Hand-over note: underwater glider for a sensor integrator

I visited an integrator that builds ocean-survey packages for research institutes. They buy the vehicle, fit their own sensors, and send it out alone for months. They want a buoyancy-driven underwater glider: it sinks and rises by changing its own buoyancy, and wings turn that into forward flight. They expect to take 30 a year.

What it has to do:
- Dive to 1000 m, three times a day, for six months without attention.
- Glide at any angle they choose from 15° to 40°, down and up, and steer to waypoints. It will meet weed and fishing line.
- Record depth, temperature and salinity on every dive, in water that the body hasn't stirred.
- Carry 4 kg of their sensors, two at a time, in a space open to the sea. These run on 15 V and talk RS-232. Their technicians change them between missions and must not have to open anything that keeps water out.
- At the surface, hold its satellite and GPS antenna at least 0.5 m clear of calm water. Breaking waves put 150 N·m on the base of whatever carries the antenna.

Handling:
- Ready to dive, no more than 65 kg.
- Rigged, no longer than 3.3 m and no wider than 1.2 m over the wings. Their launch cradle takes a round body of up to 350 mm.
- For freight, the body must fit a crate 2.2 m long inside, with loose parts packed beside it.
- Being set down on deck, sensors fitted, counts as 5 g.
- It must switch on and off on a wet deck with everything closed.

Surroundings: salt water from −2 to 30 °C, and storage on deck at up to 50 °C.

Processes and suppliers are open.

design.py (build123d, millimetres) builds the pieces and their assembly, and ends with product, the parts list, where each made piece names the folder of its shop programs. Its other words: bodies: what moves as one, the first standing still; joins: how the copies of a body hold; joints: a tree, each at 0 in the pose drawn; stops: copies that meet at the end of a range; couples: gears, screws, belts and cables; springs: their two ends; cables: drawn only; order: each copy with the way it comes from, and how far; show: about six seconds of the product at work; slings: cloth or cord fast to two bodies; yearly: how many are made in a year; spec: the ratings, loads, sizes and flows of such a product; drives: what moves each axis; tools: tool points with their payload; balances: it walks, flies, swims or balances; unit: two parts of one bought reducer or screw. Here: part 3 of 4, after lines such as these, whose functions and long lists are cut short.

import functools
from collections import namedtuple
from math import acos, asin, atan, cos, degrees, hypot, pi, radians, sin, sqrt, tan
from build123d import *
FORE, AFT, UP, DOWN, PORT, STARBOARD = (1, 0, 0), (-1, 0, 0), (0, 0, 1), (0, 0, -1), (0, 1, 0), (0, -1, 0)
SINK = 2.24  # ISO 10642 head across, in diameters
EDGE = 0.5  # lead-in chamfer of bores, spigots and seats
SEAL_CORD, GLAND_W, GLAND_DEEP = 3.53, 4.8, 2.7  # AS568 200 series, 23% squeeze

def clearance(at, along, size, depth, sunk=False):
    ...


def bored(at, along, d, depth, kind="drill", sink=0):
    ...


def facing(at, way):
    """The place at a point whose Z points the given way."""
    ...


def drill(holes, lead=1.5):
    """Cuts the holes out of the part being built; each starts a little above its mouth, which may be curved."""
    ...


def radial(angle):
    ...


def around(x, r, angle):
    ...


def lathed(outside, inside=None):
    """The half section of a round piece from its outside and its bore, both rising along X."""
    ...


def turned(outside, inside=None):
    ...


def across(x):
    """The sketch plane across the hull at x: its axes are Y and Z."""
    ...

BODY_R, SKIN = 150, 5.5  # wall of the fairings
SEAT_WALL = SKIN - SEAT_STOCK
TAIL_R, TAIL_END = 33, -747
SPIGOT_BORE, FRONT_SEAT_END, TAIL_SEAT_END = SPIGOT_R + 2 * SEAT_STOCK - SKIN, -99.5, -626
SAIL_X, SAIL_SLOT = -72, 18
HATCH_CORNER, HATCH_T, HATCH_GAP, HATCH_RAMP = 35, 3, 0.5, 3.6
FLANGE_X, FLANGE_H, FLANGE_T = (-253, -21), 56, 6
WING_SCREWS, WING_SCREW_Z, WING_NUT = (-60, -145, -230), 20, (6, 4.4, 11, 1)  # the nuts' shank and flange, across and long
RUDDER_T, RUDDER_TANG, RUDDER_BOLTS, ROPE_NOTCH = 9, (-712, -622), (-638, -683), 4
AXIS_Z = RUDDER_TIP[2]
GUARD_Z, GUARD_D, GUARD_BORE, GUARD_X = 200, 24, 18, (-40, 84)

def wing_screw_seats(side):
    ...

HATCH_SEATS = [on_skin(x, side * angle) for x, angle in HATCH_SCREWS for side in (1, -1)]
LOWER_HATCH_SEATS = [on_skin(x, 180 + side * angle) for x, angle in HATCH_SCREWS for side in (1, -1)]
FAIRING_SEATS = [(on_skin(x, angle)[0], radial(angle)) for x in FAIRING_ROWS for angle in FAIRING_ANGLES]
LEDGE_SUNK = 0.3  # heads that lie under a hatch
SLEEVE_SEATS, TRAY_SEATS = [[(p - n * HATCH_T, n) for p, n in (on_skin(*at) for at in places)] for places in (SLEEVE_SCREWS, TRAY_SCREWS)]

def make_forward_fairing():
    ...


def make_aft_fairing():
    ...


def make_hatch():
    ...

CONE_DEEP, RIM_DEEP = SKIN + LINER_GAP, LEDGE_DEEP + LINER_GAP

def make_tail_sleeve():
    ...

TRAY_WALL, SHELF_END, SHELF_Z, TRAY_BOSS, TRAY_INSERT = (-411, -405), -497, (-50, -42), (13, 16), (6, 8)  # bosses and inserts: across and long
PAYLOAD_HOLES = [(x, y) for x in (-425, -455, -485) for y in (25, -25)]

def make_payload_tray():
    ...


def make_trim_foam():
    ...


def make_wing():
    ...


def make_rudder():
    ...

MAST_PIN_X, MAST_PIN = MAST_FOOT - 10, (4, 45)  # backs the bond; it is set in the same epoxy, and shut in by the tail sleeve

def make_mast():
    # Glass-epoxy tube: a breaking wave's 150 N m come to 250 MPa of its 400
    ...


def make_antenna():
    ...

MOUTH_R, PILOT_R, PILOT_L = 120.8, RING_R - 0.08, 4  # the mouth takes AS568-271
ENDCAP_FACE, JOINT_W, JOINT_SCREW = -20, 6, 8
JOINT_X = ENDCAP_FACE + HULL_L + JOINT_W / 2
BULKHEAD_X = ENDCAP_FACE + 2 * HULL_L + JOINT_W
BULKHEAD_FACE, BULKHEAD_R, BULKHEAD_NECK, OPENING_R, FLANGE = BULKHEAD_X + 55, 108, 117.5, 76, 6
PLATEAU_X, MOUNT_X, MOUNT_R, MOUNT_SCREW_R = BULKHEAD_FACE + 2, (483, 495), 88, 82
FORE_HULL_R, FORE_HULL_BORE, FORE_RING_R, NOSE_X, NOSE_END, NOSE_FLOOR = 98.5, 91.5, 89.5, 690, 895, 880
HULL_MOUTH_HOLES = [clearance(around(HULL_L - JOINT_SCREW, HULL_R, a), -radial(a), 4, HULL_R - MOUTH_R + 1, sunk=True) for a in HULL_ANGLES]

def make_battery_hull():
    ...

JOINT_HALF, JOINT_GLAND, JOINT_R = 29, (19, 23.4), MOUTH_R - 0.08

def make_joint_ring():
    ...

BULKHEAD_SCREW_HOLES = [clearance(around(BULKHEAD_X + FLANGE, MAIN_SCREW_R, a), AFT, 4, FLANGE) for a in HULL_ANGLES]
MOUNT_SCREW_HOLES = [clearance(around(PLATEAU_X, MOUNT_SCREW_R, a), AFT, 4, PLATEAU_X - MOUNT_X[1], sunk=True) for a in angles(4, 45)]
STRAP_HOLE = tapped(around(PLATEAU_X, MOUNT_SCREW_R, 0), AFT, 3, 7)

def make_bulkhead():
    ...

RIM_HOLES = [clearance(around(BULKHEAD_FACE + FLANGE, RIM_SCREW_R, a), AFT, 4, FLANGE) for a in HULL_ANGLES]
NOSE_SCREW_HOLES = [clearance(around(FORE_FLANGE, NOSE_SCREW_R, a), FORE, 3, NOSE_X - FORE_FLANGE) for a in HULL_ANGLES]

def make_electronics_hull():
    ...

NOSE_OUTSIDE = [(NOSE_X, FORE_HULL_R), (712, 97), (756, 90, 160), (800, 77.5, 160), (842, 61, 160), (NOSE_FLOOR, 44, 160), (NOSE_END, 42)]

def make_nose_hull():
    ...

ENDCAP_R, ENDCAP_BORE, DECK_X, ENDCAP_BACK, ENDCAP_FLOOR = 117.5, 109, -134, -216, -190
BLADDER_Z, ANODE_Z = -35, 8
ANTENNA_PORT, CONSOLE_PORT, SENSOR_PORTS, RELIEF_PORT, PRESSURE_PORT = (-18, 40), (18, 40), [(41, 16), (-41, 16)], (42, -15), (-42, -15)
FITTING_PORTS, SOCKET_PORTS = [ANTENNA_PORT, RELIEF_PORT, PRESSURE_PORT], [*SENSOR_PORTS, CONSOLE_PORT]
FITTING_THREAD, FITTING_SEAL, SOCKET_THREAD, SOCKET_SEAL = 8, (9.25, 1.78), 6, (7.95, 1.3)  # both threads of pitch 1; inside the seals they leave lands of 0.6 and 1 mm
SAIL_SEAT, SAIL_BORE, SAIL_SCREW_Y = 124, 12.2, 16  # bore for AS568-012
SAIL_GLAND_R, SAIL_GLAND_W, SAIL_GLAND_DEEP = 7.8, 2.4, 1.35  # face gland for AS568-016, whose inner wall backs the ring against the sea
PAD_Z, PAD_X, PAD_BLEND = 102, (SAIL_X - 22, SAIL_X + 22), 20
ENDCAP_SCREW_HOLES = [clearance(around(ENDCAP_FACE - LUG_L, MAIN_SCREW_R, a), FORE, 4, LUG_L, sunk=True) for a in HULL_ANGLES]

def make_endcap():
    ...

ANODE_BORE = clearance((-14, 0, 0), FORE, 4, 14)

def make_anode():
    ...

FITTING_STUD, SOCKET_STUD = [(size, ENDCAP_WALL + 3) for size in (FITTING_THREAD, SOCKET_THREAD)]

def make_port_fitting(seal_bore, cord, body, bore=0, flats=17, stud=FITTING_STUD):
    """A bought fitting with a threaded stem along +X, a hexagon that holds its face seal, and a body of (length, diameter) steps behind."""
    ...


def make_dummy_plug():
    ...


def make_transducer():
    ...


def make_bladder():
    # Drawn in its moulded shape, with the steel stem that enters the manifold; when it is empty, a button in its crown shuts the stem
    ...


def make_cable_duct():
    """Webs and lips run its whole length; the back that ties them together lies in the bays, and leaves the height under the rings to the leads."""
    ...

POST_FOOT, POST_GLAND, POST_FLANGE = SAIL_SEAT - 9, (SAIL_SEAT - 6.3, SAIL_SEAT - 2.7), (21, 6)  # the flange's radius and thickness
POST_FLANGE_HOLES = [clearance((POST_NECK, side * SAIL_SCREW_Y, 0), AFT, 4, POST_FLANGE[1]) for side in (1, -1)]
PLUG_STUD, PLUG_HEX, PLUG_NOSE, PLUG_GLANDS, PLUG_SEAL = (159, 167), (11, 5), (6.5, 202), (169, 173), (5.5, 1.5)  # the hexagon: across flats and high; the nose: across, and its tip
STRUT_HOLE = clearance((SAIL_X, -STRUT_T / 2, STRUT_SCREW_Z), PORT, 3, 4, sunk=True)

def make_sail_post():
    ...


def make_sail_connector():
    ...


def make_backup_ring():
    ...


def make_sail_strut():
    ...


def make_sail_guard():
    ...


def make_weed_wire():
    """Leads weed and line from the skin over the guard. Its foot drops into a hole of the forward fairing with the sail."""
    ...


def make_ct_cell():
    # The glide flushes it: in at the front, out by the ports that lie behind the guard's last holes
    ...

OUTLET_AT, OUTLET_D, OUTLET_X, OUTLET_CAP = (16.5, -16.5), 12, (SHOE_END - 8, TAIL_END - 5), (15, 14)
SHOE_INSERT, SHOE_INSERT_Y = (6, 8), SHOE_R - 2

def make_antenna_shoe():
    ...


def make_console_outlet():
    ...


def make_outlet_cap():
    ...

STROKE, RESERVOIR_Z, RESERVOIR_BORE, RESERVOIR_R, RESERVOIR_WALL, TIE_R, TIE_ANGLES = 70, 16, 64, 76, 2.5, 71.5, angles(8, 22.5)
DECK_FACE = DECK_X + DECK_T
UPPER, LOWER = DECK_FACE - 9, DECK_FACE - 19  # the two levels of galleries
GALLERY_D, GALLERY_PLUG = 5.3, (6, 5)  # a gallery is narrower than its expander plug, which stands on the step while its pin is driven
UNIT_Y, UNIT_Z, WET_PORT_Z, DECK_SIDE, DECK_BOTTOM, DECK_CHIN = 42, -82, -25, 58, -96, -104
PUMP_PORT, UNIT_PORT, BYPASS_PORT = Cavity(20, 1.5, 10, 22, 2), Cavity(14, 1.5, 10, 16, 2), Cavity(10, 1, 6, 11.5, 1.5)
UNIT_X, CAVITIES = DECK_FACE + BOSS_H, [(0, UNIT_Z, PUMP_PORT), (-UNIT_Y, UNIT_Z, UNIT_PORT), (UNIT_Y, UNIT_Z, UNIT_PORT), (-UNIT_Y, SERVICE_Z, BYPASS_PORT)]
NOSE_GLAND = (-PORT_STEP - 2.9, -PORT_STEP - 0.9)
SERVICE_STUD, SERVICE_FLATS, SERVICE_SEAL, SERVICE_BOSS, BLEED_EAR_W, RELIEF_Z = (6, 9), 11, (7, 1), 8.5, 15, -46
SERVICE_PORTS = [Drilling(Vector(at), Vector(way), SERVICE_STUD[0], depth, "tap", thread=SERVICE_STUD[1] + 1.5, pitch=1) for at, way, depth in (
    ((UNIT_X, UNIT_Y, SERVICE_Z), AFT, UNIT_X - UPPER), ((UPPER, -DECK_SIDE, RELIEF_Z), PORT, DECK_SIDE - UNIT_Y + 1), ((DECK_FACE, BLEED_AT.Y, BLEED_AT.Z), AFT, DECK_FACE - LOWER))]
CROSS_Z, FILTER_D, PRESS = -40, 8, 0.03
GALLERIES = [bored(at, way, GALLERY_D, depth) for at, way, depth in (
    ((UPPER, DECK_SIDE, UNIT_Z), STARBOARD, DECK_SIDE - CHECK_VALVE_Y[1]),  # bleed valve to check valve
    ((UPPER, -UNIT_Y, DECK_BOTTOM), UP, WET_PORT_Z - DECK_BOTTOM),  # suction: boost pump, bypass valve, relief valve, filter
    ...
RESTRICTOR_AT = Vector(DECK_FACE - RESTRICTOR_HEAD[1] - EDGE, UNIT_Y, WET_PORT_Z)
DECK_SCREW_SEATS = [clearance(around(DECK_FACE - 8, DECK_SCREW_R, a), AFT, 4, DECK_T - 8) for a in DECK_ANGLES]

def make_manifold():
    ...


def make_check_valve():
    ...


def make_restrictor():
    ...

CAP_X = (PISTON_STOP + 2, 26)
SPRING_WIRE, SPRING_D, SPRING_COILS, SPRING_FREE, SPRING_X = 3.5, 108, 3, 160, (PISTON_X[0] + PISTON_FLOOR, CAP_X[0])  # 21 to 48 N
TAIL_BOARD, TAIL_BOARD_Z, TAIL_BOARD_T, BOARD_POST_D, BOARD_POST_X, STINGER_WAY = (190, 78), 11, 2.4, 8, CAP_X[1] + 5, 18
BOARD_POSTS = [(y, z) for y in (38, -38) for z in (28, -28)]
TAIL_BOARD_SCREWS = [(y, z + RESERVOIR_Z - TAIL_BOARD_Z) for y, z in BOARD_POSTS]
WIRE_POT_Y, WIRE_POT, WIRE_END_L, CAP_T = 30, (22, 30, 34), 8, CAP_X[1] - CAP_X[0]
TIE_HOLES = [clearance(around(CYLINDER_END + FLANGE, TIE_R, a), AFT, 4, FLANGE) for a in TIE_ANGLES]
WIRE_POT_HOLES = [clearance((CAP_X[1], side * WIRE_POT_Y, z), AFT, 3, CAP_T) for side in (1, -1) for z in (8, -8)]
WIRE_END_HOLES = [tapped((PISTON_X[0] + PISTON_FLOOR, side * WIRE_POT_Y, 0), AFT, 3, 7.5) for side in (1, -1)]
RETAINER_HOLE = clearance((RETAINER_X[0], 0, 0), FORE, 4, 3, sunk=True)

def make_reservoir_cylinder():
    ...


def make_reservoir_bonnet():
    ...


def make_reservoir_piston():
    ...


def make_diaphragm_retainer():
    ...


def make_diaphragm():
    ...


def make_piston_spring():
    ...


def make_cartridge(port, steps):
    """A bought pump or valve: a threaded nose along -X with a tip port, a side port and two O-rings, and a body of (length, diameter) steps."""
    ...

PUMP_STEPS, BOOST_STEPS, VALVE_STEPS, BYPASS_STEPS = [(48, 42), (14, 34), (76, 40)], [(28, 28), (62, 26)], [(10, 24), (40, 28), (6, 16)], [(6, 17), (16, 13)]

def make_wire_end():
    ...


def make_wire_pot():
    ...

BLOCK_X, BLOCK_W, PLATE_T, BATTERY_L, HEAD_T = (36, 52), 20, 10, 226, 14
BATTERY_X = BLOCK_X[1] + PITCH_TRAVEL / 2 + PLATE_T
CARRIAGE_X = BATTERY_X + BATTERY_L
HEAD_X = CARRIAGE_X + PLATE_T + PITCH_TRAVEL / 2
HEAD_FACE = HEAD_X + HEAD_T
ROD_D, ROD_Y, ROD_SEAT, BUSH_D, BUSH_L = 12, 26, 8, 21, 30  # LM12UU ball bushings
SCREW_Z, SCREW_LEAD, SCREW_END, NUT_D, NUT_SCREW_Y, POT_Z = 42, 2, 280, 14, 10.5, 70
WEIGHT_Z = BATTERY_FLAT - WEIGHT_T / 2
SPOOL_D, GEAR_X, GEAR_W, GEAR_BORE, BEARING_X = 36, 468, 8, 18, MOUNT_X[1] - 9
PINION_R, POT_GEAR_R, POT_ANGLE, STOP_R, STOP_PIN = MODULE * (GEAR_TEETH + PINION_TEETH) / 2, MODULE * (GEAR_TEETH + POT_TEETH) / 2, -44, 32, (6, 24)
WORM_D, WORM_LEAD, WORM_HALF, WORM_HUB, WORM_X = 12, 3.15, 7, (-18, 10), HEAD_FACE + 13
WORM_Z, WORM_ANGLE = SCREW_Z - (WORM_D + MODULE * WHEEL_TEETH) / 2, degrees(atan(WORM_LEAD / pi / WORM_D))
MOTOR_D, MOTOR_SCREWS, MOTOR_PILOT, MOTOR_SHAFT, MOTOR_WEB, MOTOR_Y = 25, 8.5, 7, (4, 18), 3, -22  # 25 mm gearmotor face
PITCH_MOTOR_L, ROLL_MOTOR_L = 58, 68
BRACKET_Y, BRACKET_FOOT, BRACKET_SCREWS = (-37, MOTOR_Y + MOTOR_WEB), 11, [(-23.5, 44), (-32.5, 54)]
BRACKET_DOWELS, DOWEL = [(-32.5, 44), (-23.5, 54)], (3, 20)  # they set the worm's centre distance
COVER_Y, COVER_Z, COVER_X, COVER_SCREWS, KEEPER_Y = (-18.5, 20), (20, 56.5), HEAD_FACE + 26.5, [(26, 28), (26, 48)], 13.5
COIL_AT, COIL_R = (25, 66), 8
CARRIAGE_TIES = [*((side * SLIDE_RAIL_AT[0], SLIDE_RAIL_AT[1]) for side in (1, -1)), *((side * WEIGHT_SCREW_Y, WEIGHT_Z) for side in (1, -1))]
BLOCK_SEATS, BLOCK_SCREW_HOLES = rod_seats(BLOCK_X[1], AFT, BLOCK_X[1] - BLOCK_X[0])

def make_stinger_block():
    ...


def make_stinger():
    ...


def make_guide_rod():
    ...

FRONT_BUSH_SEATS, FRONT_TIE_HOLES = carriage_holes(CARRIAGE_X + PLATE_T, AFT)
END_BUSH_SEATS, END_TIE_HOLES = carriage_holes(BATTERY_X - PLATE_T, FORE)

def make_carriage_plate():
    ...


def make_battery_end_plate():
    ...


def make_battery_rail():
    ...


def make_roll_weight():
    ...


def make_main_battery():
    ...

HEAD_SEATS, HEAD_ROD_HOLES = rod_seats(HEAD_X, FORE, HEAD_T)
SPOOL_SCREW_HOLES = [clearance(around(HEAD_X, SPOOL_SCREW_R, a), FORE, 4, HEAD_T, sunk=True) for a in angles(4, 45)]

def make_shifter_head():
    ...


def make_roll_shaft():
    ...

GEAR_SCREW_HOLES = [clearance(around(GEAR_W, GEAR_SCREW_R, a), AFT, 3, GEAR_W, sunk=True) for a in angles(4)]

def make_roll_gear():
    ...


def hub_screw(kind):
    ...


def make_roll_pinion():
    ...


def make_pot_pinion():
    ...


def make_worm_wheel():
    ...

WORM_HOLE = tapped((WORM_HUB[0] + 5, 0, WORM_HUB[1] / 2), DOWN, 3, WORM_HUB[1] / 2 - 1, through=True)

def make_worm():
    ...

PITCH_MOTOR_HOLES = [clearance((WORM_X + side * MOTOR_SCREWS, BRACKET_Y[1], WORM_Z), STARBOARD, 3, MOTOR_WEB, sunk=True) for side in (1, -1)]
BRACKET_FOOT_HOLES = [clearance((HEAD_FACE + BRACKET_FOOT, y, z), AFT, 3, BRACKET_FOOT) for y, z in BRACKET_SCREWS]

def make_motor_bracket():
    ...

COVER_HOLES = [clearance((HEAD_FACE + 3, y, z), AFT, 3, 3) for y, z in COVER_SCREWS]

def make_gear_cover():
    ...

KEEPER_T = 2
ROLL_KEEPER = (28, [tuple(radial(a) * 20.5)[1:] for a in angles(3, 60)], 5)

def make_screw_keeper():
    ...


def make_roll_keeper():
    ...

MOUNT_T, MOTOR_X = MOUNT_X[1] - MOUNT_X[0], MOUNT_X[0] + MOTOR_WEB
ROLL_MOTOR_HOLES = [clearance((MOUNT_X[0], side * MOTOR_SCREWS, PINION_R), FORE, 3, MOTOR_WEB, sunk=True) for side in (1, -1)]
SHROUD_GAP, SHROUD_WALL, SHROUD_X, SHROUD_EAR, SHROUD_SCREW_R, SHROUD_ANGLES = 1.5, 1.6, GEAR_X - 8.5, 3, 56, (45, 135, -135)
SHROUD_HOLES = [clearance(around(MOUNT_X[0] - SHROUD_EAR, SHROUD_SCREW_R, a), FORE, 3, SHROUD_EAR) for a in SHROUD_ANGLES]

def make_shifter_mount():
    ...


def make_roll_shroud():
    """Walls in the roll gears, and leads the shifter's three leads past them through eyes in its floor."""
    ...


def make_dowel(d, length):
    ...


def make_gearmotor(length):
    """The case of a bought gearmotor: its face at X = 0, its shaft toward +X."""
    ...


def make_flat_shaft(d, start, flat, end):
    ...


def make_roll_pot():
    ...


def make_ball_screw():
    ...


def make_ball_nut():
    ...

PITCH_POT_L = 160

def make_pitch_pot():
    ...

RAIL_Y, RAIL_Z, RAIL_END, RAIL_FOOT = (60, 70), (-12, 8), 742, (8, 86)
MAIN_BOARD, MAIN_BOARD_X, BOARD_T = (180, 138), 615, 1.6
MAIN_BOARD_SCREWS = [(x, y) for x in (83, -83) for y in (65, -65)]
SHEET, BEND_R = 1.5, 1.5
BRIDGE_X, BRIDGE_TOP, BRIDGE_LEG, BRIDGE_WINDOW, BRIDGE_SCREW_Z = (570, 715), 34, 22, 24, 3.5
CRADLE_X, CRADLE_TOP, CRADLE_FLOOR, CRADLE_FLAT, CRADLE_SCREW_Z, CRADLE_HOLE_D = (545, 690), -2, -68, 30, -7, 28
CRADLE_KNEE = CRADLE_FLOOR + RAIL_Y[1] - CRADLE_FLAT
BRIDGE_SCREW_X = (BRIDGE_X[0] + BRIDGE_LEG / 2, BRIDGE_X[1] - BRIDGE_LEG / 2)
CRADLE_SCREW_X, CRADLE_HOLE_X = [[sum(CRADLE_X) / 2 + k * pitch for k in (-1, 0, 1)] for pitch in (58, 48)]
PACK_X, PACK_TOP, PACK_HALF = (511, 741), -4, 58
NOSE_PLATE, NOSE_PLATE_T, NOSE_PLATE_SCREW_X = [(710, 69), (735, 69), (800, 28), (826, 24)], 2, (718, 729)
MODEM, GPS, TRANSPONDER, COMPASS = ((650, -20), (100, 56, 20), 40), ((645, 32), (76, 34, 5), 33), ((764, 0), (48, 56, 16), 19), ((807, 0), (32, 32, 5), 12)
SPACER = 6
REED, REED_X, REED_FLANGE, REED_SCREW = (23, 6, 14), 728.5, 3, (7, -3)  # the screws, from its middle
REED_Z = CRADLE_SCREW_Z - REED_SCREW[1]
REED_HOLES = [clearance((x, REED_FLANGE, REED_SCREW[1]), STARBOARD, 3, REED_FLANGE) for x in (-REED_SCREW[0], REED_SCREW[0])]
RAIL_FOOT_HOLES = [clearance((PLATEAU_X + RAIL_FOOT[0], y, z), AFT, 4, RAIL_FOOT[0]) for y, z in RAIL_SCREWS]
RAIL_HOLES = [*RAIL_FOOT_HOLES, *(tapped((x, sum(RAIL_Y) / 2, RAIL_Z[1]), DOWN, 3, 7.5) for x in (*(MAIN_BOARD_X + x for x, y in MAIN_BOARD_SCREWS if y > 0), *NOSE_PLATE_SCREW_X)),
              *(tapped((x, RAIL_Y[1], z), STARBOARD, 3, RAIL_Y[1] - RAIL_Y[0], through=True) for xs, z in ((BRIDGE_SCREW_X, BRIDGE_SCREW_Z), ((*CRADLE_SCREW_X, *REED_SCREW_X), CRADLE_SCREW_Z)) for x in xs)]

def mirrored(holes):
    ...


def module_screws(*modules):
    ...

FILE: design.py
def make_port_rail():
    heel = PLATEAU_X + RAIL_FOOT[0]
    with BuildPart() as part:
        with BuildSketch(Plane.XY.offset(RAIL_Z[0])) as plan:
            Polygon((PLATEAU_X, RAIL_Y[0]), (RAIL_END, RAIL_Y[0]), (RAIL_END, RAIL_Y[1]), (heel, RAIL_Y[1]), (heel, RAIL_FOOT[1]), (PLATEAU_X, RAIL_FOOT[1]), align=None)
            fillet(plan.vertices().sort_by_distance((heel, RAIL_Y[1], 0))[0], 5.5)
        extrude(amount=RAIL_Z[1] - RAIL_Z[0])
        drill(RAIL_HOLES)
    return part.part


def make_starboard_rail():
    with BuildPart() as part:
        add(mirror(make_port_rail(), Plane.XZ, mode=Mode.PRIVATE))
    return part.part


def channel(inside, span):
    """Sheet bent round the (y, z) corners of one half of its inside, and the same on the other side."""
    with BuildPart() as part:
        with BuildSketch(across(span[0])) as section:
            rim = inside[0][1]
            past = 10 if rim > inside[-1][1] else -10
            half = [(inside[0][0], rim + past), *inside[1:]]
            room = Polygon(*half, *((-y, z) for y, z in half[::-1]), align=None, mode=Mode.PRIVATE).face()
            room = room.fillet_2d(BEND_R, [v for v in room.vertices() if abs(v.Y - rim - past) > 1])
            add(Face(room.outer_wire().offset_2d(SHEET)))
            add(room, mode=Mode.SUBTRACT)
            with Locations((0, rim + 2 * past)):
                Rectangle(2 * BODY_R, 4 * abs(past), mode=Mode.SUBTRACT)
        extrude(section.sketch, span[1] - span[0], dir=FORE)
    return part.part


def side_holes(xs, z):
    return [clearance((x, side * (RAIL_Y[1] + SHEET), z), (0, -side, 0), 3, SHEET) for side in (1, -1) for x in xs]


BRIDGE_INSIDE = [(RAIL_Y[1], CRADLE_TOP + 0.5), (RAIL_Y[1], BRIDGE_TOP - SHEET)]
CRADLE_INSIDE = [(RAIL_Y[1], CRADLE_TOP), (RAIL_Y[1], CRADLE_KNEE), (CRADLE_FLAT, CRADLE_FLOOR)]
BRIDGE_HOLES, CRADLE_HOLES = side_holes(BRIDGE_SCREW_X, BRIDGE_SCREW_Z), side_holes(CRADLE_SCREW_X, CRADLE_SCREW_Z)
BRIDGE_TOP_HOLES = [clearance((x, y, BRIDGE_TOP - SHEET), UP, 3, SHEET) for x, y in module_screws(MODEM, GPS)]
NOSE_PLATE_HOLES = [clearance((x, side * sum(RAIL_Y) / 2, RAIL_Z[1] + NOSE_PLATE_T), DOWN, 3, NOSE_PLATE_T) for side in (1, -1) for x in NOSE_PLATE_SCREW_X]
NOSE_MODULE_HOLES = [clearance((x, y, RAIL_Z[1]), UP, 3, NOSE_PLATE_T) for x, y in module_screws(TRANSPONDER, COMPASS)]


def make_bridge():
    with BuildPart() as part:
        add(channel(BRIDGE_INSIDE, BRIDGE_X))
        with BuildSketch(Plane.XZ):
            with Locations((sum(BRIDGE_X) / 2, BRIDGE_WINDOW)):
                RectangleRounded(BRIDGE_X[1] - BRIDGE_X[0] - 2 * BRIDGE_LEG, 40, 3, align=(Align.CENTER, Align.MAX))
        extrude(amount=BODY_R, both=True, mode=Mode.SUBTRACT)
        drill(BRIDGE_HOLES + BRIDGE_TOP_HOLES)
    return part.part


def make_cradle():
    y, z = (RAIL_Y[1] + CRADLE_FLAT) / 2, (CRADLE_KNEE + CRADLE_FLOOR) / 2
    with BuildPart() as part:
        add(channel(CRADLE_INSIDE, CRADLE_X))
        drill([*CRADLE_HOLES, *(bored((x, side * y, z), Vector(0, side, -1).normalized(), CRADLE_HOLE_D, 2 * SHEET) for x in CRADLE_HOLE_X for side in (1, -1))])
    return part.part


def make_nose_plate():
    with BuildPart() as part:
        with BuildSketch(Plane.XY.offset(RAIL_Z[1])) as plan:
            Polygon(*((x, -y) for x, y in NOSE_PLATE), *NOSE_PLATE[::-1], align=None)
            fillet(plan.vertices(), 3)
        extrude(amount=NOSE_PLATE_T)
        drill(NOSE_PLATE_HOLES + NOSE_MODULE_HOLES)
    return part.part


def make_forward_battery():
    half = [(CRADLE_FLAT, CRADLE_FLOOR), (PACK_HALF, CRADLE_FLOOR + PACK_HALF - CRADLE_FLAT), (PACK_HALF, PACK_TOP)]
    with BuildPart() as part:
        with BuildSketch(across(PACK_X[0])) as section:
            Polygon(*half, *((-y, z) for y, z in half[::-1]), align=None)
            fillet(section.vertices(), 16)
        extrude(amount=PACK_X[1] - PACK_X[0])
        fillet(part.edges().filter_by(Plane.YZ), 4)
    return part.part


def make_board(size, thick, screws, windows=()):
    with BuildPart() as part:
        with BuildSketch():
            RectangleRounded(*size, 2)
            with Locations(*screws):
                Circle(1.6, mode=Mode.SUBTRACT)
            for x, y, d in windows:
                with Locations((x, y)):
                    Circle(d / 2, mode=Mode.SUBTRACT)
        extrude(amount=thick)
    return part.part


def make_main_board():
    return make_board(MAIN_BOARD, BOARD_T, MAIN_BOARD_SCREWS)


TAIL_BOARD_WINDOWS = [(0, -TAIL_BOARD_Z, STINGER_WAY)]


def make_tail_board():
    return make_board(TAIL_BOARD, TAIL_BOARD_T, TAIL_BOARD_SCREWS, TAIL_BOARD_WINDOWS)


def make_module(module, cased=False):
    """A bought module with two tapped feet: a closed case, or a board on spacers with its largest part."""
    _, (length, width, height), half = module
    base = (Align.CENTER, Align.CENTER, Align.MIN)
    with BuildPart() as part:
        if cased:
            Box(length, width, height, align=base)
            fillet(part.edges().filter_by(Axis.Z), 4)
        else:
            with Locations((half, 0, 0), (-half, 0, 0)):
                Cylinder(3, SPACER, align=base)
            with Locations((0, 0, SPACER)):
                Box(length, width, BOARD_T, align=base)
                Cylinder(width / 4, height, align=base) if height > 10 else Box(length / 3, width / 2, height, align=base)
        drill([bored((side * half, 0, 0), UP, 3, SPACER) for side in (1, -1)])
    return part.part


def make_reed_sensor():
    length, thick, high = REED
    with BuildPart() as part:
        Box(length, REED_FLANGE, high, align=(Align.CENTER, Align.MIN, Align.CENTER))
        with Locations((0, 0, high / 2)):
            Box(length, thick, thick, align=(Align.CENTER, Align.MIN, Align.MAX))
        drill(REED_HOLES)
    return part.part


def make_strap_lug():
    with BuildPart() as part:
        with BuildSketch():
            with Locations((0, -4)):
                SlotOverall(14, 6, rotation=90)
            Circle(1.6, mode=Mode.SUBTRACT)
        extrude(amount=0.8)
    return part.part


# Trim: with its oil and cables the glider weighs what it displaces, 57 kg of sea water, when the bladder is half full.
# It lies level with the battery at mid travel, climbs and dives at up to 50 degrees, banks about 20 degrees at full roll, and rests about 50 degrees nose down at the surface.
# The lead sheet round the nose hull is cut to suit in the tank, and a payload brings its own foam
LEAD_T, LEAD_ARC, LEAD_LAYERS = 5, 240, (775, 810, 830)  # where each layer begins


def make_trim_lead():
    """Three layers that follow the nose's bays, open at the top."""
    bays = NOSE_OUTSIDE[2:-1]
    bays[0] = bays[0][:2]
    with BuildPart() as part:
        with BuildSketch(mode=Mode.PRIVATE) as section:
            for k, start in enumerate(LEAD_LAYERS, 1):
                add(lathed([(x, r + k * LEAD_T, *arc) for x, r, *arc in bays], bays).split(across(start)))
        revolve(section.sketch.rotate(Axis.X, -90 - LEAD_ARC / 2), Axis.X, LEAD_ARC)
    return part.part


# ---------------------------------------------------------------- standard parts
HEADS = {"ISO4762": {3: (5.5, 3), 4: (7, 4), 5: (8.5, 5), 6: (10, 6)}, "ISO7380": {3: (5.7, 1.65), 4: (7.6, 2.2), 6: (10.5, 3.3)}}  # across and high
KEYS = {"ISO4762": {3: 2.5, 4: 3, 5: 4, 6: 5}, "ISO7380": {3: 2, 4: 2.5, 6: 4}, "ISO10642": {3: 2, 4: 2.5, 5: 3}, "ISO4026": {3: 1.5}}
BEARINGS = {"6002": (15, 20.4, 26.6, 32, 9), "6000": (10, 15.1, 20.9, 26, 8), "626": (6, 10.2, 14.8, 19, 6)}  # bore, shoulders, outside, width


def upright(points):
    """A round part along Z from the (radius, z) corners of its half section."""
    return Solid.revolve(Face(Wire.make_polygon([(r, 0, z) for r, z in points])), 360, Axis.Z)


@functools.cache
def make_screw(standard, d, length):
    r, top = d / 2, 0
    if standard == "ISO10642":
        head = [(r, r - SINK * r), (SINK * r, 0)]
    elif standard == "ISO4026":
        head = [(r, 0)]
    else:
        wide, top = HEADS[standard][d]
        head = [(r, 0), (wide / 2, 0), *([(wide / 2, 0.9 * top), (0.45 * wide, top)] if standard == "ISO4762" else [(wide / 2, 0.15 * top), (0.42 * wide, 0.55 * top), (0.24 * wide, top)])]
    with BuildPart() as part:
        add(upright([(0, -length), (0.78 * r, -length), (r, 0.12 * d - length), *head, (0, top)]))
        with BuildSketch(Plane.XY.offset(top)):
            RegularPolygon(KEYS[standard][d] / 2, 6, major_radius=False)
        extrude(amount=-0.4 * d, mode=Mode.SUBTRACT)
    return part.part


def make_nut(d, flats, high):
    with BuildPart() as part:
        with BuildSketch():
            RegularPolygon(flats / 2, 6, major_radius=False)
        extrude(amount=high)
        Cylinder(d / 2, 4 * high, mode=Mode.SUBTRACT)
    return part.part


def make_sleeve(bore, outside, start, end):
    return upright([(bore / 2, start), (outside / 2, start), (outside / 2, end), (bore / 2, end)])


def make_wing_nut():
    shank, length, flange, thick = WING_NUT
    return upright([(2, -length), (shank / 2, -length), (shank / 2, 0), (flange / 2, 0), (flange / 2, thick), (2, thick)])


def make_bearing_ring(name, outer):
    bore, inner_shoulder, outer_shoulder, outside, width = BEARINGS[name]
    return make_sleeve(inner_shoulder + 0.1, outside, 0, width) if outer else make_sleeve(bore, inner_shoulder, 0, width)


def make_oring(bore, cord):
    with BuildPart() as part:
        Torus((bore + cord) / 2, cord / 2)
    return part.part


# ---------------------------------------------------------------- places
LEVEL = Pos(0, 0, AXIS_Z)  # the glider lies level, with the rudder's tip at the floor
TURNED_ROUND = Rot(0, 0, 180)
AFT_HULL_AT, FORE_HULL_AT = Pos(ENDCAP_FACE, 0, 0), Pos(BULKHEAD_X, 0, 0) * TURNED_ROUND
RESERVOIR_AT, GUARD_AT, POST_AT = Pos(0, 0, RESERVOIR_Z), Pos(0, 0, GUARD_Z), Pos(SAIL_X, 0, 0) * Rot(0, -90, 0)
TAIL_BOARD_AT = Plane((BOARD_POST_X + TAIL_BOARD_T, 0, TAIL_BOARD_Z), x_dir=STARBOARD, z_dir=AFT).location
MAIN_BOARD_AT = Pos(MAIN_BOARD_X, 0, RAIL_Z[1])
REEDS_AT = [Pos(REED_X, -RAIL_Y[1], REED_Z) * TURNED_ROUND, Pos(REED_X, RAIL_Y[1], REED_Z)]
ROLL_MOTOR_AT, ROLL_PINION_AT = Pos(MOTOR_X, 0, PINION_R) * TURNED_ROUND, Pos(GEAR_X, 0, PINION_R) * Rot(-90, 0, 0)
POT_TURN = Rot(-90 - POT_ANGLE, 0, 0) * TURNED_ROUND
ROLL_POT_AT, POT_PINION_AT = [Pos(around(x, POT_GEAR_R, POT_ANGLE)) * POT_TURN for x in (MOTOR_X, GEAR_X + GEAR_W)]
PITCH_MOTOR_AT, WORM_AT = [Pos(WORM_X, y, WORM_Z) * Rot(0, 0, 90) for y in (MOTOR_Y, 0)]
WHEEL_AT = Pos(WORM_X + GEAR_W / 2, 0, SCREW_Z) * TURNED_ROUND
UNITS_AT = [Pos(UNIT_X, y, z) for y, z, _ in CAVITIES]
SERVICE_AT = [Plane(port.at, x_dir=port.along, z_dir=UP).location for port in SERVICE_PORTS]
WING_SEATS = wing_screw_seats(1) + wing_screw_seats(-1)
COVER_SEATS = HATCH_SEATS + LOWER_HATCH_SEATS
WING_NUT_SEATS = [(p - n * ((SEAT_WALL if p.X > FRONT_SEAT_END else SKIN) + 0.1), -n) for p, n in WING_SEATS]
TRAY_INSERT_SEATS = [*((p - n * (CONE_DEEP + 0.1), n) for p, n in TRAY_SEATS), *((Vector(x, y, SHELF_Z[1]), Vector(UP)) for x, y in PAYLOAD_HOLES)]
SEAL_SUNK = GLAND_DEEP / 2


def on_axis(x, y=0, z=0):
    """Stands a part that is drawn along Z along the hull instead."""
    return Pos(x, y, z) * Rot(0, 90, 0)


def heads(holes, place=Pos(), above=0.0):
    """Where a screw's head lies on each hole, and which way it looks."""
    return [((place * Pos(h.at - h.along * above)).position, (place * Pos(-h.along)).position - place.position) for h in holes]


def set_screw(place, hole, shaft_d, length):
    return heads([hole], place, shaft_d / 2 - 0.5 + length - hole.at.Z)


# name: standard, thread, length, and the place of each copy's head; all in A4 stainless steel.
# Dry screws, nuts and studs get medium threadlocker, wet ones anti-corrosion paste.
SCREWS = {
    "Fairing screw": ("ISO10642", 5, 16, FAIRING_SEATS[:8]),
    "Aft fairing screw": ("ISO10642", 5, 16, FAIRING_SEATS[8:]),
    "Hatch screw": ("ISO10642", 4, 8, COVER_SEATS),
    "Wing screw": ("ISO10642", 4, 14, [(p + n * FLANGE_T, n) for p, n in WING_SEATS]),
    "Rudder bolt": ("ISO10642", 5, 60, [(Vector(x, -TAIL_R, 0), Vector(STARBOARD)) for x in RUDDER_BOLTS]),
    "Sleeve screw": ("ISO10642", 5, 12, [(p - n * LEDGE_SUNK, n) for p, n in SLEEVE_SEATS]),
    "Tray screw": ("ISO10642", 5, 12, [(p - n * LEDGE_SUNK, n) for p, n in TRAY_SEATS]),
    "Sail screw": ("ISO10642", 3, 8, heads([STRUT_HOLE])),
    "Post screw": ("ISO4762", 4, 12, heads(POST_FLANGE_HOLES, POST_AT)),
    "Endcap screw": ("ISO10642", 4, 20, heads(ENDCAP_SCREW_HOLES)),
    "Joint screw": ("ISO10642", 4, 12, heads(HULL_MOUTH_HOLES, AFT_HULL_AT) + heads(HULL_MOUTH_HOLES, FORE_HULL_AT)),
    "Bulkhead screw": ("ISO7380", 4, 12, heads(BULKHEAD_SCREW_HOLES)),
    "Rim screw": ("ISO7380", 4, 12, heads(RIM_HOLES)),
    "Nose screw": ("ISO4762", 3, 16, heads(NOSE_SCREW_HOLES)),
    "Anode screw": ("ISO4762", 4, 20, heads([ANODE_BORE], Pos(ENDCAP_BACK, 0, ANODE_Z))),

    "Manifold screw": ("ISO4762", 4, 25, heads(DECK_SCREW_SEATS)),
    "Reservoir screw": ("ISO4762", 4, 55, heads(TIE_HOLES, RESERVOIR_AT)),
    "Retainer screw": ("ISO10642", 4, 12, heads([RETAINER_HOLE], RESERVOIR_AT)),
    "Oil sensor screw": ("ISO4762", 3, 16, heads(WIRE_POT_HOLES, RESERVOIR_AT)),
    "Tail board screw": ("ISO7380", 3, 8, [(Vector(BOARD_POST_X + TAIL_BOARD_T, y, RESERVOIR_Z + z), Vector(FORE)) for y, z in BOARD_POSTS]),
    "Mount screw": ("ISO10642", 4, 20, heads(MOUNT_SCREW_HOLES)),
    "Roll keeper screw": ("ISO7380", 3, 8, [(Vector(MOUNT_X[1] + KEEPER_T, y, z), Vector(FORE)) for y, z in ROLL_KEEPER[1]]),
    "Roll motor screw": ("ISO10642", 3, 8, heads(ROLL_MOTOR_HOLES)),
    "Shroud screw": ("ISO4762", 3, 10, heads(SHROUD_HOLES)),
    "Shaft end screw": ("ISO7380", 6, 12, [(Vector(MOUNT_X[1] + 1.6, 0, 0), Vector(FORE))]),
    "Gear screw": ("ISO10642", 3, 16, heads(GEAR_SCREW_HOLES, Pos(GEAR_X, 0, 0))),
    "Head screw": ("ISO10642", 4, 25, heads(SPOOL_SCREW_HOLES)),
    "Rod screw": ("ISO10642", 5, 16, heads(HEAD_ROD_HOLES + BLOCK_SCREW_HOLES)),
    "Screw keeper screw": ("ISO7380", 3, 8, [(Vector(HEAD_FACE + KEEPER_T, y, SCREW_Z), Vector(FORE)) for y in (KEEPER_Y, -KEEPER_Y)]),
    "Pitch motor screw": ("ISO10642", 3, 8, heads(PITCH_MOTOR_HOLES)),
    "Bracket screw": ("ISO4762", 3, 18, heads(BRACKET_FOOT_HOLES)),
    "Cover screw": ("ISO4762", 3, 10, heads(COVER_HOLES)),
    "Ball nut screw": ("ISO4762", 3, 12, [(Vector(CARRIAGE_X - 4, y, SCREW_Z), Vector(AFT)) for y in (NUT_SCREW_Y, -NUT_SCREW_Y)]),
    "Carriage screw": ("ISO10642", 5, 20, heads(FRONT_TIE_HOLES + END_TIE_HOLES)),
    "Set screw": ("ISO4026", 3, 4, set_screw(ROLL_PINION_AT, hub_screw("roll"), 4, 4) + set_screw(POT_PINION_AT, hub_screw("pot"), 6, 4) + set_screw(WHEEL_AT, hub_screw("wheel"), 6, 4)),
    "Worm set screw": ("ISO4026", 3, 3, set_screw(WORM_AT, WORM_HOLE, 4, 3)),
    "Rail screw": ("ISO4762", 4, 16, heads(RAIL_FOOT_HOLES + mirrored(RAIL_FOOT_HOLES))),
    "Strap screw": ("ISO7380", 3, 6, heads([STRAP_HOLE], above=0.8)),
    "Cradle screw": ("ISO7380", 3, 8, heads(CRADLE_HOLES)),
    "Reed screw": ("ISO7380", 3, 8, [head for at in REEDS_AT for head in heads(REED_HOLES, at)]),
    "Bridge screw": ("ISO7380", 3, 8, heads(BRIDGE_HOLES)),
    "Main board screw": ("ISO7380", 3, 8, [(Vector(MAIN_BOARD_X + x, y, RAIL_Z[1] + BOARD_T), Vector(UP)) for x, y in MAIN_BOARD_SCREWS]),
    "Nose plate screw": ("ISO7380", 3, 8, heads(NOSE_PLATE_HOLES)),
    "Module screw": ("ISO7380", 3, 6, heads(BRIDGE_TOP_HOLES + NOSE_MODULE_HOLES)),
}


def screws(name):
    *size, seats = SCREWS[name]
    return [LEVEL * facing(*seat) * make_screw(*size) for seat in seats]


def copies(part, *places):
    return [LEVEL * place * part for place in places]


if __name__ == "__main__":
    hatch, hull = make_hatch(), make_battery_hull()
    motor_shaft = make_flat_shaft(MOTOR_SHAFT[0], -12, 4, MOTOR_SHAFT[1])
    assembly = Compound(children=[
        LEVEL * make_forward_fairing(),  # Forward fairing-1
        LEVEL * make_aft_fairing(),  # Aft fairing-1
        LEVEL * hatch,  # Upper hatch-1
        LEVEL * Rot(180, 0, 0) * hatch,  # Lower hatch-1
        *copies(make_wing(), Pos(), Rot(180, 0, 0)),  # Wing
        LEVEL * make_tail_sleeve(),  # Tail sleeve-1
        LEVEL * make_payload_tray(),  # Payload tray-1
        *copies(make_sleeve(5, TRAY_INSERT[0], -TRAY_INSERT[1], 0), *(facing(*seat) for seat in TRAY_INSERT_SEATS)),  # Tray insert
        *copies(make_trim_foam(), Pos(), Rot(180, 0, 0)),  # Trim foam
        LEVEL * make_rudder(),  # Rudder-1
        LEVEL * make_antenna_shoe(),  # Antenna shoe-1
        *copies(make_sleeve(5, SHOE_INSERT[0], -SHOE_INSERT[1], 0), *(facing((x, SHOE_INSERT_Y, 0), PORT) for x in RUDDER_BOLTS)),  # Shoe insert
        LEVEL * Pos(0, *OUTLET_AT) * make_console_outlet(),  # Console outlet-1
        LEVEL * Pos(0, *OUTLET_AT) * make_outlet_cap(),  # Outlet cap-1
        LEVEL * make_mast(),  # Mast-1
        LEVEL * Pos(MAST_PIN_X, 0, -MAST_PIN[1] / 2) * make_dowel(*MAST_PIN),  # Mast pin-1
        LEVEL * make_antenna(),  # Antenna-1
        LEVEL * POST_AT * make_sail_post(),  # Sail post-1
        LEVEL * POST_AT * make_sail_connector(),  # Sail connector-1
        *copies(make_oring(*PLUG_SEAL), *(Pos(SAIL_X, 0, z) for z in PLUG_GLANDS)),  # Connector seal
        LEVEL * make_sail_strut(),  # Sail strut-1
        LEVEL * GUARD_AT * make_sail_guard(),  # Sail guard-1
        LEVEL * GUARD_AT * make_ct_cell(),  # CT cell-1
        LEVEL * make_weed_wire(),  # Weed wire-1
        LEVEL * Pos(SAIL_X, 0, SAIL_SEAT - SAIL_GLAND_DEEP / 2) * make_oring(2 * SAIL_GLAND_R, 1.78),  # Sail face seal-1
        LEVEL * Pos(SAIL_X, 0, POST_GLAND[1] - 1.2) * make_oring(9.25, 1.78),  # Sail bore seal-1
        LEVEL * Pos(SAIL_X, 0, POST_GLAND[0]) * make_backup_ring(),  # Backup ring-1
        *copies(make_sleeve(4, 5, -4, 0), *(facing(p - n * (HATCH_T + 0.2), n) for p, n in COVER_SEATS)),  # Hatch insert
        *copies(make_wing_nut(), *(facing(*seat) for seat in WING_NUT_SEATS)),  # Wing lock nut
        LEVEL * make_endcap(),  # Endcap-1
        *copies(hull, AFT_HULL_AT, FORE_HULL_AT),  # Battery hull
        LEVEL * Pos(JOINT_X, 0, 0) * make_joint_ring(),  # Joint ring-1
        LEVEL * make_bulkhead(),  # Bulkhead-1
        LEVEL * make_electronics_hull(),  # Electronics hull-1
        LEVEL * make_nose_hull(),  # Nose hull-1
        LEVEL * make_transducer(),  # Transducer-1
        LEVEL * on_axis(NOSE_END + 0.98) * make_oring(30, 2.5),  # Transducer seal-1
        *copies(make_oring(228.2, SEAL_CORD), on_axis(ENDCAP_FACE + SEAL_SUNK), on_axis(BULKHEAD_X - SEAL_SUNK)),  # Hull seal
        *copies(make_oring(2 * MOUTH_R - GLAND_DEEP - SEAL_CORD, SEAL_CORD), *(on_axis(JOINT_X + side * sum(JOINT_GLAND) / 2) for side in (-1, 1))),  # Joint seal
        *copies(make_oring(183.7, SEAL_CORD), on_axis(BULKHEAD_FACE - SEAL_SUNK), on_axis(NOSE_X + SEAL_SUNK)),  # Forward seal
        *copies(make_cable_duct(), Pos(JOINT_X, 0, 0) * TURNED_ROUND, Pos(JOINT_X, 0, 0)),  # Cable duct
        LEVEL * make_trim_lead(),  # Trim lead-1
        LEVEL * Pos(ENDCAP_BACK, 0, ANODE_Z) * make_anode(),  # Anode-1
        LEVEL * Pos(ENDCAP_BACK, *ANTENNA_PORT) * make_port_fitting(*FITTING_SEAL, [(22, 12), (12, 8)]),  # Antenna connector-1
        LEVEL * Pos(ENDCAP_BACK, *RELIEF_PORT) * make_port_fitting(*FITTING_SEAL, [(12, 16)], 3),  # Relief valve-1
        LEVEL * Pos(ENDCAP_BACK, *PRESSURE_PORT) * make_port_fitting(*FITTING_SEAL, [(28, 16)]),  # Pressure sensor-1
        *copies(make_oring(*FITTING_SEAL), *(on_axis(ENDCAP_BACK - 0.7, *at) for at in FITTING_PORTS)),  # Port seal
        *copies(make_port_fitting(*SOCKET_SEAL, [(10, 15), (10, 12)], stud=SOCKET_STUD), *(Pos(ENDCAP_BACK, *at) for at in SENSOR_PORTS)),  # Sensor socket
        LEVEL * Pos(ENDCAP_BACK, *CONSOLE_PORT) * make_port_fitting(*SOCKET_SEAL, [(22, 15), (12, 8)], stud=SOCKET_STUD),  # Console connector-1
        *copies(make_oring(*SOCKET_SEAL), *(on_axis(ENDCAP_BACK - 0.5, *at) for at in SOCKET_PORTS)),  # Socket seal
        *copies(make_dummy_plug(), *(Pos(ENDCAP_BACK, *at) for at in SENSOR_PORTS)),  # Dummy plug
        LEVEL * Pos(0, 0, BLADDER_Z) * make_bladder(),  # Bladder-1
        LEVEL * on_axis(ENDCAP_BACK - 0.78, 0, BLADDER_Z) * make_oring(20, 2),  # Bladder seal-1
        LEVEL * on_axis(DECK_X + 6, 0, BLADDER_Z) * make_oring(7.5, 1.5),  # Stem seal-1
        LEVEL * on_axis(ENDCAP_FLOOR, 0, BLADDER_Z) * make_nut(16, 24, 8),  # Bladder nut-1
        LEVEL * make_manifold(),  # Manifold-1
        *copies(make_sleeve(0, GALLERY_PLUG[0] + PRESS, EDGE, EDGE + GALLERY_PLUG[1]), *(facing(g.at, g.along) for g in GALLERIES)),  # Gallery plug
        LEVEL * facing((UPPER, 0, UNIT_Z), PORT) * make_check_valve(),  # Check valve-1
        LEVEL * Pos(RESTRICTOR_AT) * make_restrictor(),  # Restrictor-1
        LEVEL * SERVICE_AT[0] * make_port_fitting(*SERVICE_SEAL, [(20, 9), (12, 11)], 0, SERVICE_FLATS, SERVICE_STUD),  # Fill valve-1
        LEVEL * SERVICE_AT[1] * make_port_fitting(*SERVICE_SEAL, [(16, 10)], 0, SERVICE_FLATS, SERVICE_STUD),  # Oil relief valve-1
        LEVEL * SERVICE_AT[2] * make_port_fitting(*SERVICE_SEAL, [(8, 5)], 0, SERVICE_FLATS, SERVICE_STUD),  # Air bleed screw-1
        *copies(make_oring(*SERVICE_SEAL), *(at * on_axis(-0.39) for at in SERVICE_AT)),  # Service seal
        LEVEL * on_axis(DECK_FACE, -UNIT_Y, WET_PORT_Z) * make_sleeve(4, FILTER_D + PRESS, -5, 0),  # Oil filter-1
        LEVEL * UNITS_AT[0] * make_cartridge(PUMP_PORT, PUMP_STEPS),  # Main pump-1
        LEVEL * UNITS_AT[1] * make_cartridge(UNIT_PORT, BOOST_STEPS),  # Boost pump-1
        LEVEL * UNITS_AT[2] * make_cartridge(UNIT_PORT, VALVE_STEPS),  # Bleed valve-1
        LEVEL * UNITS_AT[3] * make_cartridge(BYPASS_PORT, BYPASS_STEPS),  # Bypass valve-1
        *copies(make_oring(7.5, 1.5), *(at * on_axis(sum(NOSE_GLAND) / 2) for at in UNITS_AT[:3])),  # Nose seal
        LEVEL * UNITS_AT[3] * on_axis(sum(NOSE_GLAND) / 2) * make_oring(3.5, 1.5),  # Bypass nose seal-1
        LEVEL * UNITS_AT[0] * on_axis(0.78) * make_oring(PUMP_PORT.seal, PUMP_PORT.cord),  # Pump seal-1
        *copies(make_oring(UNIT_PORT.seal, UNIT_PORT.cord), *(at * on_axis(0.78) for at in UNITS_AT[1:3])),  # Cartridge seal
        LEVEL * UNITS_AT[3] * on_axis(0.58) * make_oring(BYPASS_PORT.seal, BYPASS_PORT.cord),  # Bypass seal-1
        LEVEL * on_axis(DECK_FACE - 0.78, 0, RESERVOIR_Z) * make_oring(130, 2),  # Reservoir seal-1
        LEVEL * RESERVOIR_AT * make_reservoir_cylinder(),  # Reservoir cylinder-1
        LEVEL * RESERVOIR_AT * make_reservoir_bonnet(),  # Reservoir bonnet-1
        LEVEL * RESERVOIR_AT * make_reservoir_piston(),  # Reservoir piston-1
        LEVEL * on_axis(SPRING_X[0], 0, RESERVOIR_Z) * make_piston_spring(),  # Piston spring-1
        LEVEL * RESERVOIR_AT * make_diaphragm(),  # Rolling diaphragm-1
        LEVEL * RESERVOIR_AT * make_diaphragm_retainer(),  # Diaphragm retainer-1
        *copies(make_wire_pot(), *(Pos(CAP_X[0], side * WIRE_POT_Y, RESERVOIR_Z) for side in (1, -1))),  # Oil sensor
        *copies(make_wire_end(), *(RESERVOIR_AT * Pos(h.at) for h in WIRE_END_HOLES)),  # Wire end
        LEVEL * TAIL_BOARD_AT * make_tail_board(),  # Tail board-1
        LEVEL * on_axis(CAP_X[1] - 8) * make_bearing_ring("6000", True),  # Stinger bearing outer-1
        LEVEL * on_axis(CAP_X[1] - 8) * make_bearing_ring("6000", False),  # Stinger bearing inner-1
        LEVEL * make_shifter_mount(),  # Shifter mount-1
        LEVEL * on_axis(BEARING_X) * make_bearing_ring("6002", True),  # Roll bearing outer-1
        LEVEL * on_axis(BEARING_X) * make_bearing_ring("6002", False),  # Roll bearing inner-1
        LEVEL * across(MOUNT_X[1]).location * make_roll_keeper(),  # Roll keeper-1
        LEVEL * on_axis(MOUNT_X[1]) * make_sleeve(6.4, 18, 0, 1.6),  # Shaft end washer-1
        LEVEL * on_axis(MOUNT_X[1] - STOP_PIN[1], 0, -STOP_R) * make_dowel(*STOP_PIN),  # Stop pin-1
        LEVEL * ROLL_MOTOR_AT * make_gearmotor(ROLL_MOTOR_L),  # Roll motor-1
        LEVEL * ROLL_MOTOR_AT * Rot(90, 0, 0) * motor_shaft,  # Roll motor shaft-1
        LEVEL * ROLL_PINION_AT * make_roll_pinion(),  # Roll pinion-1
        LEVEL * ROLL_POT_AT * make_roll_pot(),  # Roll pot-1
        LEVEL * ROLL_POT_AT * make_flat_shaft(6, -8, 10, 24),  # Roll pot shaft-1
        LEVEL * ROLL_POT_AT * on_axis(MOTOR_WEB) * make_nut(10, 16, 5),  # Roll pot nut-1
        LEVEL * POT_PINION_AT * make_pot_pinion(),  # Pot pinion-1
        LEVEL * make_roll_shroud(),  # Roll shroud-1
        LEVEL * Pos(GEAR_X, 0, 0) * make_roll_gear(),  # Roll gear-1
        LEVEL * make_roll_shaft(),  # Roll shaft-1
        LEVEL * make_shifter_head(),  # Shifter head-1
        *copies(make_guide_rod(), Pos(0, ROD_Y, 0), Pos(0, -ROD_Y, 0)),  # Guide rod
        LEVEL * make_stinger_block(),  # Stinger block-1
        LEVEL * make_stinger(),  # Stinger-1
        *copies(make_bearing_ring("626", True), *(on_axis(HEAD_FACE - back, 0, SCREW_Z) for back in (12, 6))),  # Screw bearing outer
        *copies(make_bearing_ring("626", False), *(on_axis(HEAD_FACE - back, 0, SCREW_Z) for back in (12, 6))),  # Screw bearing inner
        LEVEL * Pos(0, 0, SCREW_Z) * across(HEAD_FACE).location * make_screw_keeper(),  # Screw keeper-1
        LEVEL * Pos(0, 0, SCREW_Z) * make_ball_screw(),  # Ball screw-1
        LEVEL * Pos(CARRIAGE_X, 0, SCREW_Z) * make_ball_nut(),  # Ball nut-1
        LEVEL * WHEEL_AT * make_worm_wheel(),  # Worm wheel-1
        LEVEL * on_axis(WORM_X + GEAR_W / 2, 0, SCREW_Z) * make_nut(6, 10, 3),  # Wheel nut-1
        LEVEL * make_motor_bracket(),  # Motor bracket-1
        *copies(make_dowel(*DOWEL), *(on_axis(HEAD_FACE + BRACKET_FOOT - DOWEL[1], y, z) for y, z in BRACKET_DOWELS)),  # Bracket dowel
        LEVEL * PITCH_MOTOR_AT * make_gearmotor(PITCH_MOTOR_L),  # Pitch motor-1
        LEVEL * PITCH_MOTOR_AT * motor_shaft,  # Pitch motor shaft-1
        LEVEL * WORM_AT * make_worm(),  # Worm-1
        LEVEL * make_gear_cover(),  # Gear cover-1
        LEVEL * make_carriage_plate(),  # Carriage plate-1
        LEVEL * make_battery_end_plate(),  # Battery end plate-1
        *copies(make_sleeve(ROD_D + 0.02, BUSH_D, 0, BUSH_L), *(on_axis(x, y) for x in (CARRIAGE_X + PLATE_T - BUSH_L, BATTERY_X - PLATE_T) for y in (ROD_Y, -ROD_Y))),  # Ball bushing
        *copies(make_battery_rail(), *(Pos(BATTERY_X, *at) for at in CARRIAGE_TIES[:2])),  # Battery rail
        LEVEL * Pos(BATTERY_X, 0, WEIGHT_Z) * make_roll_weight(),  # Roll weight-1
        LEVEL * make_main_battery(),  # Main battery-1
        LEVEL * Pos(CARRIAGE_X, 0, POT_Z) * make_pitch_pot(),  # Pitch pot-1
        LEVEL * Pos(0, 0, POT_Z) * turned([(HEAD_X - PITCH_POT_L + 4, 2), (HEAD_X + 8, 2)]),  # Pitch pot rod-1
        LEVEL * make_port_rail(),  # Port rail-1
        LEVEL * make_starboard_rail(),  # Starboard rail-1
        *copies(make_reed_sensor(), *REEDS_AT),  # Reed sensor
        LEVEL * make_cradle(),  # Cradle-1
        LEVEL * make_forward_battery(),  # Forward battery-1
        LEVEL * MAIN_BOARD_AT * make_main_board(),  # Main board-1
        LEVEL * make_bridge(),  # Bridge-1
        LEVEL * Pos(*MODEM[0], BRIDGE_TOP) * make_module(MODEM, cased=True),  # Modem-1
        LEVEL * Pos(*GPS[0], BRIDGE_TOP) * make_module(GPS),  # GPS receiver-1
        LEVEL * make_nose_plate(),  # Nose plate-1
        LEVEL * Pos(*TRANSPONDER[0], RAIL_Z[1] + NOSE_PLATE_T) * make_module(TRANSPONDER),  # Transponder board-1
        LEVEL * Pos(*COMPASS[0], RAIL_Z[1] + NOSE_PLATE_T) * make_module(COMPASS),  # Compass-1
        LEVEL * Pos(0, 0, MOUNT_SCREW_R) * across(PLATEAU_X).location * make_strap_lug(),  # Strap lug-1
        *screws("Fairing screw"),  # Fairing screw
        *screws("Aft fairing screw"),  # Aft fairing screw
        *screws("Hatch screw"),  # Hatch screw
        *screws("Wing screw"),  # Wing screw
        *screws("Rudder bolt"),  # Rudder bolt
        *screws("Sleeve screw"),  # Sleeve screw
        *screws("Tray screw"),  # Tray screw
        *screws("Sail screw"),  # Sail screw
        *screws("Post screw"),  # Post screw
        *screws("Endcap screw"),  # Endcap screw
        *screws("Joint screw"),  # Joint screw
        *screws("Bulkhead screw"),  # Bulkhead screw
        *screws("Rim screw"),  # Rim screw
        *screws("Nose screw"),  # Nose screw
        *screws("Anode screw"),  # Anode screw
        *screws("Manifold screw"),  # Manifold screw
        *screws("Reservoir screw"),  # Reservoir screw
        *screws("Retainer screw"),  # Retainer screw
        *screws("Oil sensor screw"),  # Oil sensor screw
        *screws("Tail board screw"),  # Tail board screw
        *screws("Mount screw"),  # Mount screw
        *screws("Roll keeper screw"),  # Roll keeper screw
        *screws("Roll motor screw"),  # Roll motor screw
        *screws("Shroud screw"),  # Shroud screw
        *screws("Shaft end screw"),  # Shaft end screw
        *screws("Gear screw"),  # Gear screw
        *screws("Head screw"),  # Head screw
        *screws("Rod screw"),  # Rod screw
        *screws("Screw keeper screw"),  # Screw keeper screw
        *screws("Pitch motor screw"),  # Pitch motor screw
        *screws("Bracket screw"),  # Bracket screw
        *screws("Cover screw"),  # Cover screw
        *screws("Ball nut screw"),  # Ball nut screw
        *screws("Carriage screw"),  # Carriage screw
        *screws("Set screw"),  # Set screw
        *screws("Worm set screw"),  # Worm set screw
        *screws("Rail screw"),  # Rail screw
        *screws("Strap screw"),  # Strap screw
        *screws("Cradle screw"),  # Cradle screw
        *screws("Reed screw"),  # Reed screw
        *screws("Bridge screw"),  # Bridge screw
        *screws("Main board screw"),  # Main board screw
        *screws("Nose plate screw"),  # Nose plate screw
        *screws("Module screw"),  # Module screw
    ])


# ---------------------------------------------------------------- wiring
# Sockets of the two boards, in each board's own X and Y
MAIN_SOCKETS = {"main pack": (-80, 40), "tail power": (-64, 48), "signals": (-54, 26), "hull": (-80, 20), "roll motor": (-52, 0), "pitch pot": (-80, -19), "pitch motor": (-64, -24),
                "forward pack": (-76, -47), "roll pot": (-56, -44), "modem": (80, -24), "transponder": (80, 0), "compass": (80, 20), "gps": (80, 40), "on": (80, -53), "off": (80, 53)}
TAIL_SOCKETS = {"signals": (-82, 19), "power": (-82, -6), "pump": (-82, -17), "boost": (-75, -30), "valve": (-87, -30),
                **{name: (82, 32 - 10.5 * k) for k, name in enumerate(("port oil", "starboard oil", "sail", "console", "port sensor", "starboard sensor", "pressure"))}}
GPS_JACK, COMPASS_JACK, TRANSPONDER_JACK, TRANSDUCER_JACK = (620, 24), (796, 12), (744, 0), (783, -20)  # on the bought modules
NOTCH_X, RIBBON_R, CORES_R, SHIFTER_LEADS_R, WALL_R = (520, 480), 73, 69, 64, 106  # where the leads lie in the mount's notches, and along the endcap's wall
RIBBON_T, CORE_D, COAX_D = 0.9, 2.5, 2.5
PAST_DECK_R, PAST_DECK_Y, UNDER_PAD_Z, UNDER_RESERVOIR_Z = 95.3, 85, PAD_Z - 5, -56
PUMP_END, BOOST_END, VALVE_END = [UNIT_X + sum(length for length, _ in steps) for steps in (PUMP_STEPS, BOOST_STEPS, VALVE_STEPS)]
STEM_END, MODULE_Z, PLUG_X, PLUG_Z, PAST_DECK_X = ENDCAP_FLOOR + 3, RAIL_Z[1] + NOSE_PLATE_T + SPACER + BOARD_T, BOARD_POST_X - 22, 26, DECK_X - 9
MODEM_X, MODEM_Z = [MODEM[0][0] + side * MODEM[1][0] / 2 for side in (-1, 1)], BRIDGE_TOP + 12
GPS_Z, EYE_X, COIL_X, SLACK_R = BRIDGE_TOP + SPACER + BOARD_T, HEAD_FACE + 3, (CARRIAGE_X - 130, CARRIAGE_X - 30), 8.5


def point(body, at, way):
    return [body, [round(v, 2) for v in Vector(at) + Vector(0, 0, AXIS_Z)], [round(v, 3) for v in Vector(way).normalized()]]


def route(body, corners, radius):
    """Points and directions along straight runs whose corners are rounded."""
    p = [Vector(c) for c in corners]
    ways = [(b - a).normalized() for a, b in zip(p, p[1:])]
    points = [(p[0], ways[0])]
    for corner, come, go in zip(p[1:], ways, ways[1:]):
        back = max(radius * tan(radians(come.get_angle(go)) / 2), 1)
        points += [(corner - come * back, come), (corner + go * back, go)]
    return [point(body, *at) for at in [*points, (p[-1], ways[-1])]]


def cable(d, colour, *runs):
    """A run is (body, corners), or a list of points that are ready."""
    return {"d": d, "finish": f"{colour} rubber", "through": [at for run in runs for at in (route(*run, 3.4 * d) if isinstance(run, tuple) else run)]}


def lead(d, colour, *corners):
    return cable(d, colour, ("hull", corners))


def slack(start, way, side, quarters):
    """Loose turns about a line along the hull, which let the shifter roll. They set off along way, bend toward side, and end in an eye of the roll shroud."""
    start, way, side = Vector(start), Vector(way), Vector(side)
    turn = lambda k: (way * sin(k * pi / 2) - side * cos(k * pi / 2), way * cos(k * pi / 2) + side * sin(k * pi / 2))
    spots = [(start + (side + turn(k)[0]) * SLACK_R + Vector(k, 0, 0), turn(k)[1]) for k in range(quarters + 1)]
    end, heading = spots[-1]
    eye = end + heading * SLACK_R
    return [*(point("shifter", *spot) for spot in spots), point("hull", (SHROUD_X + SHROUD_WALL / 2, eye.Y, eye.Z), FORE)]


def stretch_lead(side, start_y, turns=10):
    """A heat-formed coil in the battery's channel, tied in an eye of the gear cover, and the slack beyond it."""
    y, z = side * COIL_AT[0], COIL_AT[1]
    rise = (COIL_X[1] - COIL_X[0]) / turns
    coil = [point("carriage", around(COIL_X[0] + rise * k / 4, COIL_R, -90 * k) + Vector(0, y, z), radial(-90 * k - 90) + Vector(rise / 2 / pi / COIL_R, 0, 0)) for k in range(4 * turns + 1)]
    tail = route("carriage", [(COIL_X[1], y, z + COIL_R), (COIL_X[1] + 2, y - 12, z + COIL_R), (COIL_X[1] + 26, y - 6, z + 2)], 1.2 * COIL_R)
    return [point("carriage", (COIL_X[0] - 2, start_y, z + COIL_R), STARBOARD), *coil[:-1], *tail,
            point("shifter", (HEAD_X + 4, y, z), FORE), point("shifter", (EYE_X, y, z), FORE), *slack((EYE_X + SLACK_R, y + side * SLACK_R, z), (0, side, 0), UP, 7)]


def main_socket(name, high=PLUG_Z):
    x, y = MAIN_SOCKETS[name]
    return [(MAIN_BOARD_X + x, y, high), (MAIN_BOARD_X + x, y, RAIL_Z[1] + BOARD_T)]

def tail_socket(name, x=PLUG_X):
    u, v = TAIL_SOCKETS[name]
    return [(x, -u, TAIL_BOARD_Z + v), (BOARD_POST_X, -u, TAIL_BOARD_Z + v)]
